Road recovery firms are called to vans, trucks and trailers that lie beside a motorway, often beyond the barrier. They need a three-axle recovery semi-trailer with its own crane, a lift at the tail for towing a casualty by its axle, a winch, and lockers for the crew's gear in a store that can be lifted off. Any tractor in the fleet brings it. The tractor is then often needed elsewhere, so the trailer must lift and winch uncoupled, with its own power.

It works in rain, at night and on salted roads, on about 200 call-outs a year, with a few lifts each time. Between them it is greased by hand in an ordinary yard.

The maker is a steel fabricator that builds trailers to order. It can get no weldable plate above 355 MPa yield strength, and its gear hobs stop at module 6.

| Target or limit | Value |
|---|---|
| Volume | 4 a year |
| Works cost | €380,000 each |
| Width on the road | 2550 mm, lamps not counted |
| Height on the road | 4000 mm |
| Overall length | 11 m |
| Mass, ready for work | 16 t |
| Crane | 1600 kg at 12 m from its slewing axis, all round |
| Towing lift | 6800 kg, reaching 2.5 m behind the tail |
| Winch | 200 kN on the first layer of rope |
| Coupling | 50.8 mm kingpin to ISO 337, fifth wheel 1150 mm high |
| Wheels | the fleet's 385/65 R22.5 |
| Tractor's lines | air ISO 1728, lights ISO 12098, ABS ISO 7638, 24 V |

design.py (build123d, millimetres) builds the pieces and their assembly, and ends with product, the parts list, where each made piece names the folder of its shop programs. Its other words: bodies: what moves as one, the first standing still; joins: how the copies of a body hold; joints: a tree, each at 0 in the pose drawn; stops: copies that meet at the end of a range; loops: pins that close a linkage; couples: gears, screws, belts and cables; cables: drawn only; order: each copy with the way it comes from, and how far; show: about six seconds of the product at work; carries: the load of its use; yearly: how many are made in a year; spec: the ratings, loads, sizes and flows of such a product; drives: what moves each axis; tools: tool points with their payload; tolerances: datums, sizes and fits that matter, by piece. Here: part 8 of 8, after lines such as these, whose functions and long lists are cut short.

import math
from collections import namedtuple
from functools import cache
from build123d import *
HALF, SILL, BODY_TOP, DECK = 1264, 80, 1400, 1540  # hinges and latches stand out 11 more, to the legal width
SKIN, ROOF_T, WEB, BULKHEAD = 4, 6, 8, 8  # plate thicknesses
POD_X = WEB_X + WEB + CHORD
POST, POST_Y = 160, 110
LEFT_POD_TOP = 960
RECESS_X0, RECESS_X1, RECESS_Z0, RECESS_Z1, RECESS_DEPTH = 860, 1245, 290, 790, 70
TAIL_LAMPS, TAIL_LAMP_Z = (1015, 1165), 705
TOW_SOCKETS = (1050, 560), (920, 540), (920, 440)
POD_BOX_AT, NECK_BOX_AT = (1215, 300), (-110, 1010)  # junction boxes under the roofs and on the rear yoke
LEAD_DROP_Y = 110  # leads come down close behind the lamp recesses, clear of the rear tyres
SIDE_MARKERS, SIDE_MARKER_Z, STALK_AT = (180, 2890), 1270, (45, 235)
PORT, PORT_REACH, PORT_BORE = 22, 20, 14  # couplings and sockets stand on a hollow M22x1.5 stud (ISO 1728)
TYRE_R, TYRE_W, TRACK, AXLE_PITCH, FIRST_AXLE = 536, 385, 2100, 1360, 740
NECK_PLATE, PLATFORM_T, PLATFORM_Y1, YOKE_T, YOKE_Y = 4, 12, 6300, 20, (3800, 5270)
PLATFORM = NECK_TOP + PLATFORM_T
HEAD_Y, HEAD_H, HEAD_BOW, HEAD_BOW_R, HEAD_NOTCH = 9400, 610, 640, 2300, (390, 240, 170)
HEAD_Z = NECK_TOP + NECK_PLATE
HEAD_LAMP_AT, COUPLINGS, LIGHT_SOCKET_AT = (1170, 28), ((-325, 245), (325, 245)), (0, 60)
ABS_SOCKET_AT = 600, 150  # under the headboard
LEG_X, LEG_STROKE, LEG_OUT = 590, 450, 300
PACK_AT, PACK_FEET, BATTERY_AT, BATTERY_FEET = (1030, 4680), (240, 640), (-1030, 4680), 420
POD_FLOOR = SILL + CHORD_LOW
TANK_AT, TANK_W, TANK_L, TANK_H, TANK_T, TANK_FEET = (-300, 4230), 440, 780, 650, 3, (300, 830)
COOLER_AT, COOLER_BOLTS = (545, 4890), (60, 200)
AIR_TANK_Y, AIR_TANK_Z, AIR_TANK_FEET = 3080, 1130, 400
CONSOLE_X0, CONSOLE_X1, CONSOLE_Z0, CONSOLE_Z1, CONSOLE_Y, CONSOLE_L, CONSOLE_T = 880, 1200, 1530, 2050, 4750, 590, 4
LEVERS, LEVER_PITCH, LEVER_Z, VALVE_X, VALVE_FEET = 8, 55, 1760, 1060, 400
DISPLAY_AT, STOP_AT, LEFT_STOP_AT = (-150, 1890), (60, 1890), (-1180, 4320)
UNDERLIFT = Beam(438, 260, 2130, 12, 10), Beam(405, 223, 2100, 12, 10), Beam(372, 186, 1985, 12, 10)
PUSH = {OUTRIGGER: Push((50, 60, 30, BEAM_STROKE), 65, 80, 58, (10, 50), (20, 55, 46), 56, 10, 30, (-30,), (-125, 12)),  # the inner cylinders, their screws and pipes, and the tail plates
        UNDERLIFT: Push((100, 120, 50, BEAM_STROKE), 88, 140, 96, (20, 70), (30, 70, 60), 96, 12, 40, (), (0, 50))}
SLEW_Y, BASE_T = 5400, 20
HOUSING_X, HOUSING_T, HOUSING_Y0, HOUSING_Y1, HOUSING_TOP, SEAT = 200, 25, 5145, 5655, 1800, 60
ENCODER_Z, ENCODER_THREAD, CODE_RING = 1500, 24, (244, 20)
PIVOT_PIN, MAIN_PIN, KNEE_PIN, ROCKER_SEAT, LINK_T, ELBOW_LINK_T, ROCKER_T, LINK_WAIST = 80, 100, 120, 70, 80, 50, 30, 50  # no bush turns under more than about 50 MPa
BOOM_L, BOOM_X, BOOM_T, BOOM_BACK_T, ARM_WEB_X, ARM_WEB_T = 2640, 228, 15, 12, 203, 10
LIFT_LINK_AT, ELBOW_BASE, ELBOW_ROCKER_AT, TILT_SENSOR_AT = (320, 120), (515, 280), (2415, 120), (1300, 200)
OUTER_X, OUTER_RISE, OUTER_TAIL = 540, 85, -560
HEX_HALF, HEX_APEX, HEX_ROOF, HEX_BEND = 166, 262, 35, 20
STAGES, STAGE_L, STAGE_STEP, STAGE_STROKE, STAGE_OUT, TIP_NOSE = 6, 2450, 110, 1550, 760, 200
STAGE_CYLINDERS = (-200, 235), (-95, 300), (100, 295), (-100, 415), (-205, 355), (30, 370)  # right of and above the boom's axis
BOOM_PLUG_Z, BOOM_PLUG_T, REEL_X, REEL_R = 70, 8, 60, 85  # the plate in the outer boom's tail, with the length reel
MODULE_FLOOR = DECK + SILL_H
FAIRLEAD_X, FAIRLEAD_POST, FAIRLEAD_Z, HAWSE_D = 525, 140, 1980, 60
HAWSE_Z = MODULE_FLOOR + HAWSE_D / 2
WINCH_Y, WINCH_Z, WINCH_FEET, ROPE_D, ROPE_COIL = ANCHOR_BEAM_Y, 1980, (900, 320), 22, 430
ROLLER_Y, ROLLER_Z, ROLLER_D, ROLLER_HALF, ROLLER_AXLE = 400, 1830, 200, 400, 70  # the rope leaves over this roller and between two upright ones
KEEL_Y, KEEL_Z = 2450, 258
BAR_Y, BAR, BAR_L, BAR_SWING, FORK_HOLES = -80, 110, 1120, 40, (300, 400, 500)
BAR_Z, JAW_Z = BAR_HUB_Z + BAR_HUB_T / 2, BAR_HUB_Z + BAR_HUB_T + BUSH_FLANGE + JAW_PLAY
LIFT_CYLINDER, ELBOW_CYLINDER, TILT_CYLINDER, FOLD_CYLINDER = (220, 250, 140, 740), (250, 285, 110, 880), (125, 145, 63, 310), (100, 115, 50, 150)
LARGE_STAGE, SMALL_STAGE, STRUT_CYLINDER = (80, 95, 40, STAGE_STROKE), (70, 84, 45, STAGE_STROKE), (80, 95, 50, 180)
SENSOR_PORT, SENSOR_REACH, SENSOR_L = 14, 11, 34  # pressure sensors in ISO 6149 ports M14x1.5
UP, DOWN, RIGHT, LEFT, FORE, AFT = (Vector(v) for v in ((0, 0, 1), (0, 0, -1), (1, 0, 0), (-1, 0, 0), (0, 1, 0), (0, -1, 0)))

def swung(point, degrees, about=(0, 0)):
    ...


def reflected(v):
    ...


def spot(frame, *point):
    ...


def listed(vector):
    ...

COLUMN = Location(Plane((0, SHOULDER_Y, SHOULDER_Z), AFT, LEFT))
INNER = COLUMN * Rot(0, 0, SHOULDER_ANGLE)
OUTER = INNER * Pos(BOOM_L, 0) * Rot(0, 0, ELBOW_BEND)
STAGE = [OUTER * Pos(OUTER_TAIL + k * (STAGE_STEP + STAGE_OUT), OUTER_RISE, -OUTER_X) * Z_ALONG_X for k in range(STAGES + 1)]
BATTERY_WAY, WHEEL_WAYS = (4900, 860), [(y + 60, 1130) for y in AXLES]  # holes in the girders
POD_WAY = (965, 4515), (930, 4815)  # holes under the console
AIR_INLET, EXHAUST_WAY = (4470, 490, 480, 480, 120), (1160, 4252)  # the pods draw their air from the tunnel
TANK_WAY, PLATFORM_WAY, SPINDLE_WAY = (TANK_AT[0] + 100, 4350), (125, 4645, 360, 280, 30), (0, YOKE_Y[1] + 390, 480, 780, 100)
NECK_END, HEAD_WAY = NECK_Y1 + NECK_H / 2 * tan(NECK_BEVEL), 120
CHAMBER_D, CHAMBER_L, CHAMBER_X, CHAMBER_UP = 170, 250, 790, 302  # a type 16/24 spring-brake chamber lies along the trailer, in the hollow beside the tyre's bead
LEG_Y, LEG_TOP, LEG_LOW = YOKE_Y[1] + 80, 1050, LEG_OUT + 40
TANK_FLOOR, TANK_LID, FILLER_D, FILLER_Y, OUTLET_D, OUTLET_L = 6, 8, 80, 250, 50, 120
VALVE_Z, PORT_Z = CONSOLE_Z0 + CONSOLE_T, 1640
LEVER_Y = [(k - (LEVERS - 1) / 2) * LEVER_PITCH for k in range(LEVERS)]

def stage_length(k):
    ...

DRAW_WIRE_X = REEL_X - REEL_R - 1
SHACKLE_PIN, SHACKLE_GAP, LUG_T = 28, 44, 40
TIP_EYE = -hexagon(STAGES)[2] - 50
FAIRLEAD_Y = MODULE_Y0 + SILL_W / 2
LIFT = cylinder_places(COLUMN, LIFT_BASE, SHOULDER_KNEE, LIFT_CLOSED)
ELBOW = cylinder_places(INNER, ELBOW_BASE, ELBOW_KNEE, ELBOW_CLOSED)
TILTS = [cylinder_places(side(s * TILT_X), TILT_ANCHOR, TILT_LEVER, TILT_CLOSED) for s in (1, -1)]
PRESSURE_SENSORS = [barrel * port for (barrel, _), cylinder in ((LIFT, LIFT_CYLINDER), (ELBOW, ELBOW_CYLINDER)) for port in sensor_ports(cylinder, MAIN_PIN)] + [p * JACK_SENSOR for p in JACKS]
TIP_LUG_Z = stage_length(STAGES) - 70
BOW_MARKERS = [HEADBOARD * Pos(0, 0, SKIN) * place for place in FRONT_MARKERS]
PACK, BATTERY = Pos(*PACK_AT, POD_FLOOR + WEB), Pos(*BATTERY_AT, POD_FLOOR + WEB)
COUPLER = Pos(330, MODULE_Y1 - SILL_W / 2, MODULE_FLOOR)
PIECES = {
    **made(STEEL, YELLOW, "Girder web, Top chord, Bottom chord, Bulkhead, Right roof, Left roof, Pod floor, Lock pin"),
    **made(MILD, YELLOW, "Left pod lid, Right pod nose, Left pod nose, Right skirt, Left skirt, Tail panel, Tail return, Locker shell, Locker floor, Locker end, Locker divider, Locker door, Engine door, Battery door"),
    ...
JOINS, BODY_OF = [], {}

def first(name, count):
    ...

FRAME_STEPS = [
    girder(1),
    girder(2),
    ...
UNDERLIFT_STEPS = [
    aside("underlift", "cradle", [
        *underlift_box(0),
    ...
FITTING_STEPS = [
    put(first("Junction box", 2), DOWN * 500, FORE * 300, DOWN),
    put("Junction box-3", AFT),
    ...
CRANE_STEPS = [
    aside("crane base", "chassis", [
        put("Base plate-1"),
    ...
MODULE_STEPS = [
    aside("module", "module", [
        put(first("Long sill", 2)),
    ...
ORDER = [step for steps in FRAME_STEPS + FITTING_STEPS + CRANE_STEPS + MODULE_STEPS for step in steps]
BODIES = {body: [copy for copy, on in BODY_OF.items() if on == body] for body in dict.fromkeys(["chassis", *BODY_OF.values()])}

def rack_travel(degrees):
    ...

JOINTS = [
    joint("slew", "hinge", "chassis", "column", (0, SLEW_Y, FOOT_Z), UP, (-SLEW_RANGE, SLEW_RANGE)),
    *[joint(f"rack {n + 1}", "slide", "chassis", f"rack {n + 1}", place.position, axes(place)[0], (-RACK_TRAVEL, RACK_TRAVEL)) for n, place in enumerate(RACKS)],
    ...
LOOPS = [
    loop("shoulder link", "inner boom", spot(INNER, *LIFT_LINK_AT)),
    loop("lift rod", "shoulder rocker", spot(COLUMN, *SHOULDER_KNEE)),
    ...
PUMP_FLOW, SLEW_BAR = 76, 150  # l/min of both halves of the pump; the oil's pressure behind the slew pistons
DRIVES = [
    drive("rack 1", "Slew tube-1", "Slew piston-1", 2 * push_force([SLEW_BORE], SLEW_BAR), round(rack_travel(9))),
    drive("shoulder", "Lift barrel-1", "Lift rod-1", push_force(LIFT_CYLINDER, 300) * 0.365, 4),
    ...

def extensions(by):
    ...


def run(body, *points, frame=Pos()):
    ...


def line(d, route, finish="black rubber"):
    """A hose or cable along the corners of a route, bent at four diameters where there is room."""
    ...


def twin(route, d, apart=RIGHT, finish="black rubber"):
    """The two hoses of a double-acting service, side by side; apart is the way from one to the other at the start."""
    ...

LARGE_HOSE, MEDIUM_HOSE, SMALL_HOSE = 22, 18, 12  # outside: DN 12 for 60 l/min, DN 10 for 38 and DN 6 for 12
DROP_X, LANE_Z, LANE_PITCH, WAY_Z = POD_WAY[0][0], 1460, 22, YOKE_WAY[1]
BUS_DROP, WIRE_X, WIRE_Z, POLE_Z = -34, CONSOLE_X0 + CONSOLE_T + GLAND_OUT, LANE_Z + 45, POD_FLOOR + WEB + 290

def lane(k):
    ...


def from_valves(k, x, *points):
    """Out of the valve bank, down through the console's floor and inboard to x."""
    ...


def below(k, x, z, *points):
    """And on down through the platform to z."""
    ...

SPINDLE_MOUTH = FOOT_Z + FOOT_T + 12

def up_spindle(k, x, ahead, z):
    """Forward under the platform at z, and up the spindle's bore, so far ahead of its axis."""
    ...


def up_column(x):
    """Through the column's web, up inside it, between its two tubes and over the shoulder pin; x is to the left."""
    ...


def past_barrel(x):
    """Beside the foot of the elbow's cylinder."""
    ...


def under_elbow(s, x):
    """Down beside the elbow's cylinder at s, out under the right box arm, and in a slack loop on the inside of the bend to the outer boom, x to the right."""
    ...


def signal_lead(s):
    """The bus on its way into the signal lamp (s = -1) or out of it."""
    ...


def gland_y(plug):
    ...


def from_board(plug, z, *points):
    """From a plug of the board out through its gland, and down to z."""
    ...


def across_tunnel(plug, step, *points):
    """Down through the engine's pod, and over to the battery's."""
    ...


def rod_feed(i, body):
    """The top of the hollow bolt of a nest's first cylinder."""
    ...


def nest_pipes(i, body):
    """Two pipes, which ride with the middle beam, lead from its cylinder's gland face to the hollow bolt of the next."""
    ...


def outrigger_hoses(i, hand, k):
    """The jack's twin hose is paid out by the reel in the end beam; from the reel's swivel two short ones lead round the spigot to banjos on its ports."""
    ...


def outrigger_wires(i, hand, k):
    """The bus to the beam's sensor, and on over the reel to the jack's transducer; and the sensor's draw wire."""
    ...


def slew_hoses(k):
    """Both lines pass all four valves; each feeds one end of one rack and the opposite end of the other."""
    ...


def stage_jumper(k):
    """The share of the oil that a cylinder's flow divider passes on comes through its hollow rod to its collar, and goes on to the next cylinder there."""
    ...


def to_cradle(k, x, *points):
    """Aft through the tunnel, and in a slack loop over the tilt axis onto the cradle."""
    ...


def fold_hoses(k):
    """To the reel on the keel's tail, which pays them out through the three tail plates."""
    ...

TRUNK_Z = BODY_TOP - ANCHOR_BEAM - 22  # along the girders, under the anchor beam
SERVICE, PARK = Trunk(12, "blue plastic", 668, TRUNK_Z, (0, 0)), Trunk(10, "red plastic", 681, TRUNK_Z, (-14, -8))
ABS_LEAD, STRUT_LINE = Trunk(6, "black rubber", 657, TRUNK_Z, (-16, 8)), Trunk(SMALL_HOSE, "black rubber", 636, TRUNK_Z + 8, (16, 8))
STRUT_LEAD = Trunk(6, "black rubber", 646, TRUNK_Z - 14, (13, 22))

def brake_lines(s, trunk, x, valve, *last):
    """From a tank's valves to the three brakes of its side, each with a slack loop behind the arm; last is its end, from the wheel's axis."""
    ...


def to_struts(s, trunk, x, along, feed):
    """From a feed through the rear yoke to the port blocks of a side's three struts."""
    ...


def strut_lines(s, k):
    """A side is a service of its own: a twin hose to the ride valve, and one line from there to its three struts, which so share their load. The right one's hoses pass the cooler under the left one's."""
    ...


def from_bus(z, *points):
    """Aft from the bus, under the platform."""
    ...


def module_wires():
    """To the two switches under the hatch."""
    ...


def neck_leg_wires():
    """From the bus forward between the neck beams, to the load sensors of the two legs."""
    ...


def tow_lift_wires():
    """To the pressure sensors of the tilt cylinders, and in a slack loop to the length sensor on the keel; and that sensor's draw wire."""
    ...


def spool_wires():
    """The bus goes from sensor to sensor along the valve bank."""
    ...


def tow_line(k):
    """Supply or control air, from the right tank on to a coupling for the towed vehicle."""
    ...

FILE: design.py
def in_headboard(at, z=HEAD_H - PORT_REACH):
    return at[0], HEAD_Y + at[1], HEAD_Z + z


def from_headboard(x, start, *points):
    """From a coupling or socket down through the headboard, and aft through the neck's ties and the yokes."""
    way = x / 2 - 6, HEAD_Y + HEAD_WAY
    return run("chassis", start, (*start[:2], 1600), (*way, 1450), (*way, WAY_Z), (x - 110, 9350, WAY_Z), (x - 110, 3650, WAY_Z), *points)


def pod_box(s):
    return s * POD_BOX_AT[0], POD_BOX_AT[1], BODY_TOP - ROOF_T - 46


def lamp_wires(s):
    """From the neck's junction box to that of one side, and on to its lamps."""
    (rear, z), _, (front, _) = WHEEL_WAYS
    x, skin, z = s * POD_BOX_AT[0], s * (HALF - 8), z + 16
    start = [NECK_BOX, (NECK_BOX[0], 3660, NECK_BOX[2]), (s * 380, 3620, 1340)]
    along = [*start, (s * 380, 2600, 1340), (s * 648, 2450, TRUNK_Z)]
    trunk = [*along, (s * 648, rear, TRUNK_Z), (s * 648, rear, z), (s * 780, rear, z), (s * 780, 620, 1210), (x, 620, 1210), (x, POD_BOX_AT[1], 1210), pod_box(s)]
    branches = [[(x, 150, TAIL_LAMP_Z + 150), (s * at, 150, TAIL_LAMP_Z), (s * at, RECESS_DEPTH + 8, TAIL_LAMP_Z)] for at in TAIL_LAMPS]
    branches += [[(x, SIDE_MARKERS[0], SIDE_MARKER_Z), (skin, SIDE_MARKERS[0], SIDE_MARKER_Z)], [(x, LEAD_DROP_Y, SIDE_MARKER_Z - 60), (x, LEAD_DROP_Y, STALK_AT[1]), (x, *STALK_AT), (skin, *STALK_AT)]]
    marker = [*start[:2], (s * 380, front, 1280), (s * 600, front, z), (s * 780, front, z), (x, 3300, SIDE_MARKER_Z), (x, SIDE_MARKERS[1], SIDE_MARKER_Z), (skin, SIDE_MARKERS[1], SIDE_MARKER_Z)]
    work = [*along[:-1], (s * 648, 2450, TRUNK_Z + 12), (s * 648, 400, TRUNK_Z + 12), (s * 620, 300, 1215), (s * 620, 80, 1215), (s * (POD_X - POST / 2 - 48), 80, 1215)]
    return line(10, run("chassis", *trunk)) + [cable for points in [[pod_box(s), *branch] for branch in branches] + [marker, work] for cable in line(6, run("chassis", *points))]


def sensor_leads(body, sensors, tee):
    """From the two transducers of a cylinder to the bus."""
    return [lead for place in sensors for lead in line(6, run(body, (0, 0, SENSOR_L), (0, 0, 95), (0, 150, 95), frame=place) + [tee])]


PUMP = PACK_AT[0], PACK_AT[1] - 330, POD_FLOOR + WEB + 260
PUMP_OUT_Y, RISER_X, RETURN_AT = PUMP[1] + 48, 780, (4790, 1650)  # the pump's hose rises behind the heat shield, and the return passes under the column's sweep
NECK_BOX = NECK_BOX_AT[0], YOKE_Y[0] - YOKE_T - 46, NECK_BOX_AT[1]
TILT_PORT = spot(TILTS[0][0], TILT_CYLINDER[1] / 2, 0, 200)
LIFT_VALVE, ELBOW_VALVE = ((bore[1] / 2 + 18, 1.6 * MAIN_PIN + 0.15 * bore[0] + 110) for bore in (LIFT_CYLINDER, ELBOW_CYLINDER))
FILTER_Z = PLATFORM + TANK_FLOOR + TANK_H + TANK_LID + 20
BUS_X, COLUMN_TEE, BOOM_TEE = 850, ("column", spot(COLUMN, 640, -1640, 75)), ("inner boom", spot(INNER, 1100, 320, 150))
FEED_X = OUTER_X + STAGE_CYLINDERS[0][0] - 10

# Oil, 2 x 38 l/min at 300 bar: tank, pump, valve bank, a twin hose to each service, and back through the cooler and the filter.
# Hose ends, tees, guard sleeves and the edge trim of large openings are left out
HOSES = [
    *line(50, run("chassis", (*TANK_WAY, PLATFORM - OUTLET_L), (*TANK_WAY, PUMP[2]), (PUMP[0] - 70, *PUMP[1:]))),
    *line(28, run("chassis", (PUMP[0] - 70, PUMP_OUT_Y, PUMP[2]), (RISER_X, PUMP_OUT_Y, PUMP[2]), (RISER_X, PUMP_OUT_Y, 1190), (DROP_X, POD_WAY[0][1], 1190), (DROP_X, POD_WAY[0][1], PORT_Z))),
    *line(32, from_valves(14, COOLER_AT[0] + 140)),
    *line(32, run("chassis", (COOLER_AT[0] - 140, *RETURN_AT), (TANK_AT[0], *RETURN_AT), (TANK_AT[0], RETURN_AT[0] - 60, FILTER_Z), (TANK_AT[0], TANK_AT[1] + FILLER_Y + FILLER_D / 2, FILTER_Z))),
    *twin(up_spindle(0, 0, 28, WAY_Z - 25) + run("column", (LIFT_VALVE[0], SLEW_Y + 200, SPINDLE_MOUTH + 160))
          + run("lift barrel", (LIFT_VALVE[0], 190, LIFT_VALVE[1]), (LIFT_VALVE[0], 40, LIFT_VALVE[1]), frame=LIFT[0]), LARGE_HOSE),
    *twin(up_spindle(1, 24, 3, WAY_Z + 20) + up_column(-30) + past_barrel(-ELBOW_VALVE[0])[:1]
          + run("elbow barrel", (ELBOW_VALVE[0], 150, ELBOW_VALVE[1]), (ELBOW_VALVE[0], 40, ELBOW_VALVE[1]), frame=ELBOW[0]), LARGE_HOSE),
    *twin(up_spindle(2, -24, 3, WAY_Z + 20) + up_column(30) + past_barrel(115) + run("inner boom", (1100, 320, 115), frame=INNER) + under_elbow(1540, FEED_X)
          + run("outer boom", (100, OUTER_RISE + STAGE_CYLINDERS[0][1] - LARGE_STAGE[1] / 2, -FEED_X), frame=OUTER), LARGE_HOSE),
    *[cable for k in range(1, STAGES) for cable in stage_jumper(k)],
    *twin(below(3, 66, WAY_Z, (66, 1650, WAY_Z), (66, 1450, TILT_PORT.Z), (66, TILT_PORT.Y, TILT_PORT.Z)) + run("tilt barrel 1", tuple(TILT_PORT)), MEDIUM_HOSE),
    *twin(run("chassis", (66, TILT_PORT.Y + 70, TILT_PORT.Z)) + run("tilt barrel 2", tuple(reflected(TILT_PORT) + FORE * 70)), MEDIUM_HOSE, UP),
    *twin(to_cradle(4, 106, (PUSH[UNDERLIFT].offset, KEEL_Y + 130, 500), (PUSH[UNDERLIFT].offset, KEEL_Y + 130, KEEL_Z)) + rod_feed(2, "cradle"), MEDIUM_HOSE),
    *nest_pipes(2, "underlift stage"),
    *fold_hoses(5),
    *[cable for k, x, s in ((6, 205, -1), (7, 245, 1)) for cable in twin(below(k, x, 700, (x, LEG_Y, 700), (s * (LEG_X - 70), LEG_Y, 700)), 16)],
    *twin(from_valves(8, 330, (330, lane(8), 1800), (330, 3950, 1800), (330, 3800, MODULE_FLOOR + 40)) + run("chassis", (0, 30, 40), frame=COUPLER), LARGE_HOSE),
    *twin(run("module", (0, -30, 40), (0, -300, 40), frame=COUPLER) + run("module", (620, 1300, WINCH_Z), (620, WINCH_Y + 85, WINCH_Z)), LARGE_HOSE),
    *strut_lines(-1, 9),
    *strut_lines(1, 10),
    *slew_hoses(16),
    *outrigger_hoses(0, "right", 17),
    *outrigger_hoses(1, "left", 19),
]

# Air, 8.5 bar, from the tractor, serves the brakes alone: supply and control line to the tanks and across, and from each tank's valves a service line and a park line to the chambers of its side.
# The springs of the chambers brake the trailer when the supply line is taken off.
AIR_LINES = [
    *[cable for s, at in zip((-1, 1), COUPLINGS) for cable in line(12, from_headboard(s * 25, in_headboard(at), (s * 535, 3580, AIR_TANK_Z), (s * 535, AIR_TANK_Y + 350, AIR_TANK_Z)), "blue plastic")],
    *[cable for y in (-40, 40) for cable in line(12, run("chassis", *[(s * 451, AIR_TANK_Y + y, AIR_TANK_Z - 90) for s in (1, -1)]), "blue plastic")],
    *[cable for s in (1, -1) for trunk, x, valve in ((SERVICE, 750, 0), (PARK, 772, 40)) for cable in brake_lines(s, trunk, x, valve, (x, -CHAMBER_L / 2, TYRE_R + CHAMBER_UP))],
    *tow_line(0),
    *tow_line(1),
]

EXHAUST = line(50, run("chassis", (0, -200, 755), (0, EXHAUST_WAY[1] - PACK_AT[1], 755), frame=PACK) + run("chassis", (*EXHAUST_WAY, 420), (*EXHAUST_WAY, SILL + 20)), "steel")

# The winch's wire rope is drawn wound in, over its roller, with its end on the hawse bar and no hook
ROPE = line(ROPE_D, run("module", (0, *swung(((ROPE_COIL + ROPE_D) / 2, 0), -120, (WINCH_Y, WINCH_Z))), (0, *swung((ROLLER_D / 2 + 45, 0), 90, (ROLLER_Y, ROLLER_Z))),
                        (0, FAIRLEAD_Y, HAWSE_Z + (HAWSE_D + ROPE_D) / 2 + 8)), "steel")
DRAW_WIRE = line(2, run("outer boom", (DRAW_WIRE_X, 0, BOOM_PLUG_Z - 30), frame=STAGE[0]) + run(f"extension {STAGES}", (DRAW_WIRE_X, 0, stage_length(STAGES)), frame=STAGE[-1]), "steel")

# Rails and what hangs on them; every cable enters the board's sealed case through a gland of its own:
#   Battery, 24 V 140 Ah, charged by the power pack: its starter, 200 A, on the two 16 mm leads; the board, 15 A, on plug J1.
#   Valve rail, 24 V through relay K1, whose coil is in series with the first channel of both stop buttons (J2, J3): 16 spool solenoids
#     and the diverter, 1.2 A each, on MOSFETs Q1 to Q17 (J5 to J7). Without it the spools centre, and the holding valves and the winch's spring brake shut.
#   Dump rail, 24 V through the second channel of both buttons: the dump valve, 1.2 A, on Q18 (J7). Without it the pump goes to tank, and no lever moves anything.
#   Board rail, 24 V: the cooler's fan, 4 A, on Q19 (J8). On the CAN bus (J4), 1.3 A: display and radio, signal lamp, slew and boom angle sensors, length reel,
#     four transducers on the lift and elbow cylinders, one on each jack, the two beam sensors, the towing lift's length sensor and four pressure sensors, the neck legs' two load sensors, the two module switches, the struts' six stroke sensors and the eight spool sensors.
#     At an overload the board drives only the spools that lessen the moment; while a hand lever holds a spool in a way that isn't allowed, it switches Q18 off.
#     It levels the body by the struts' strokes, through the two services of the suspension.
#   Logic, 5 V 0.1 A, from the board's regulator.
#   Road lights, 24 V 6 A, from the tractor through the light socket: tail lamps, markers, work lamps and the tow socket.
#   ABS, 24 V 5 A, from the tractor through the ABS socket: the relay valves on both tanks, and from them a lead to each wheel's sensor.
WIRES = [
    *[cable for s in (1, -1) for cable in line(16, run("chassis", (BATTERY_AT[0], BATTERY_AT[1] + s * 200, POLE_Z), (BATTERY_AT[0], BATTERY_AT[1] + s * 200, 650), (-800, BATTERY_WAY[0] + s * 12, BATTERY_WAY[1] - 10),
                                                       (790, BATTERY_WAY[0] + s * 12, BATTERY_WAY[1] - 10), (790, 4750 + s * 20, 500), (PACK_AT[0] - 150, 4750 + s * 20, 500)), ("black rubber", "red rubber")[s > 0])],
    *line(12, across_tunnel("J1", 6, (BATTERY_AT[0], BATTERY_AT[1] + 200, 720), (BATTERY_AT[0], BATTERY_AT[1] + 200, POLE_Z))),
    *line(6, across_tunnel("J3", -8, (*LEFT_STOP_AT, LEFT_POD_TOP - 110), (*LEFT_STOP_AT, LEFT_POD_TOP - 30))),
    *[cable for plug, y in (("J5", LEVER_Y[1]), ("J6", LEVER_Y[3]), ("J7", LEVER_Y[4])) for cable in line(10, from_board(plug, 1720, (VALVE_X - 30, CONSOLE_Y + y, 1720)))],
    *line(6, from_board("J2", 1720, (1012, gland_y("J2"), 1720), (1012, CONSOLE_Y + STOP_AT[0], STOP_AT[1]), (CONSOLE_X1 - 30, CONSOLE_Y + STOP_AT[0], STOP_AT[1]))),
    *line(6, run("chassis", (WIRE_X, gland_y("J4"), 1720), (1012, gland_y("J4"), 1720), (1012, CONSOLE_Y + DISPLAY_AT[0], DISPLAY_AT[1]), (CONSOLE_X1 - 30, CONSOLE_Y + DISPLAY_AT[0], DISPLAY_AT[1]))),
    *line(8, from_board("J8", WIRE_Z, (740, gland_y("J8"), WIRE_Z), (740, 4725, 1600), (COOLER_AT[0], 4725, 1600), (COOLER_AT[0], 4725, 1720))),
    *line(8, from_board("J4", WIRE_Z, (BUS_DROP, gland_y("J4"), WIRE_Z), (BUS_DROP, gland_y("J4"), WAY_Z - 25), (BUS_DROP, SLEW_Y + 28, WAY_Z - 25)) + run("column", (BUS_DROP, SLEW_Y + 28, SPINDLE_MOUTH + 50)) + [COLUMN_TEE]),
    *sensor_leads("lift barrel", PRESSURE_SENSORS[:2], COLUMN_TEE),
    *line(8, [COLUMN_TEE] + up_column(75)[:1] + signal_lead(-1)),
    *line(8, signal_lead(1)[::-1] + up_column(75)[1:] + past_barrel(165) + [BOOM_TEE]),
    *sensor_leads("elbow barrel", PRESSURE_SENSORS[2:4], BOOM_TEE),
    *line(6, [BOOM_TEE] + run("inner boom", (*TILT_SENSOR_AT, 150), (*TILT_SENSOR_AT, BOOM_X + BOOM_T - 8), frame=INNER)),
    *line(8, [BOOM_TEE] + under_elbow(1480, FEED_X - 40) + run("outer boom", (FEED_X - 40 - OUTER_X, 90, 560), (-HEX_HALF - 25, 60, -40), (REEL_X, 0, -40), (REEL_X, 0, BOOM_PLUG_Z - 58), frame=STAGE[0])),

    *line(6, run("chassis", (30, gland_y("J4"), WIRE_Z), (30, 4900, ENCODER_Z + 30), (0, 5030, ENCODER_Z + 30), (0, 5070, ENCODER_Z), (0, HOUSING_Y0 - 32, ENCODER_Z))),
    *outrigger_wires(0, "right", 17),
    *outrigger_wires(1, "left", 19),
    *spool_wires(),
    *module_wires(),
    *neck_leg_wires(),
    *tow_lift_wires(),
    *[cable for s in (1, -1) for cable in to_struts(s, STRUT_LEAD, 828, 62, from_bus(WAY_Z + 30, (BUS_DROP, 3750, WAY_Z + 30)))],
    *line(12, from_headboard(0, in_headboard(LIGHT_SOCKET_AT), (NECK_BOX[0], 3650, NECK_BOX[2]), NECK_BOX)),
    *[cable for s in (1, -1) for cable in lamp_wires(s) + line(6, run("chassis", in_headboard(LIGHT_SOCKET_AT), in_headboard(LIGHT_SOCKET_AT, 520), *[in_headboard((s * HEAD_LAMP_AT[0], HEAD_LAMP_AT[1]), z) for z in (520, HEAD_H - 8)]))],
    *[cable for place in BOW_MARKERS for cable in line(6, run("chassis", in_headboard(LIGHT_SOCKET_AT), in_headboard(LIGHT_SOCKET_AT, 480)) + run("chassis", (120, 0, -50), (0, 0, -32), (0, 0, -8), frame=place))],
    *line(10, run("chassis", pod_box(1), (POD_BOX_AT[0], 170, TOW_SOCKETS[0][1]), (TOW_SOCKETS[0][0], 170, TOW_SOCKETS[0][1]), (TOW_SOCKETS[0][0], RECESS_DEPTH + PORT_REACH, TOW_SOCKETS[0][1]))),
    *line(10, from_headboard(50, in_headboard(ABS_SOCKET_AT, PORT_REACH), (-60, AIR_TANK_Y, AIR_TANK_Z))),
    *line(10, run("chassis", *[(s * 412, AIR_TANK_Y, AIR_TANK_Z) for s in (1, -1)])),
    *[cable for s in (1, -1) for cable in brake_lines(s, ABS_LEAD, 792, -40, (792, -130, 680), (TRACK / 2 - 215, -130, 680))],
]

product = {
    "name": "Recovery semi-trailer with knuckle-boom crane",
    "yearly": 4,
    "pieces": PIECES,
    "bodies": BODIES,
    "joins": JOINS,
    "joints": JOINTS,
    "loops": LOOPS,
    "couples": [{"follows": "slew", "drive": "rack 1", "ratio": 1 / rack_travel(1), "between": ["Spindle-1", "Slew rack-1"]},
                {"follows": "rack 2", "drive": "slew", "ratio": rack_travel(1), "between": ["Slew rack-2", "Spindle-1"]}],
    "stops": [{"joint": "crossbar swivel", "at": at, "between": ["Crossbar hub-1", f"Head cheek-{n}"]} for n, at in ((1, BAR_SWING), (2, -BAR_SWING))]
             + [{"joint": "head fold", "at": 0, "between": ["Head cheek-1", "End stage flange-2"]}],
    "drives": DRIVES,
    # The limiter weighs the load by the pressures in the lift and elbow cylinders, and allows what the beams' reach and the jacks' pressures bear: 1.6 t at 12 m with the beams right out, 0.5 t with them in,
    # 1.2 t within 45 degrees of the neck while the module's switches find it off and the neck legs don't both bear (it tips at 1.62 t, and at 2.45 t on the legs), and nothing until both jacks are down. A spool that moves the wrong way, by lever or by radio, opens the dump valve.
    # The underlift tows 6.8 t drawn in, and 4 t at full reach, which keeps the kingpin loaded. It lifts more there only with the body on its shoes, by the struts' strokes, and the controller then keeps the body down.
    "tools": [{"on": "Tip lug-1", "at": listed(spot(STAGE[-1], 0, TIP_EYE, TIP_LUG_Z + LUG_T / 2)), "payload_kg": 1600}, {"on": "Crossbar hub-1", "at": [0, BAR_Y, BAR_Z + BAR / 2], "payload_kg": 6800}],
    "carries": [{"on": ["Tip lug-1"], "newtons": 16000}, {"on": first("Crossbar", 2), "newtons": 67000}],
    "cables": HOSES + AIR_LINES + EXHAUST + WIRES + ROPE + DRAW_WIRE,
    "order": ORDER,
    "tolerances": {"together": [["Housing wall", "Slew flange"]]},  # each flange is bolted to its wall and reamed with it for the dowels, before its tubes are welded on
    "show": [
        {"move": {"shoulder": 30, "elbow": -10, "underlift stage": 1200}, "seconds": 1.2},
        {"move": {"rack 1": rack_travel(80), "shoulder": 5, "elbow": -22, "underlift end stage": 1200, **extensions(600)}, "seconds": 2.2},
        {"move": {"rack 1": 0, "shoulder": 35, "elbow": -40, "winch": 360, "underlift tilt": 10, **extensions(-700)}, "seconds": 2.4},
    ],
    "spec": {"grams": 16_000_000, "volts": 24, "loads": [{"in": tube, "bar": SLEW_BAR} for tube in first("Slew tube", 4)]},
}
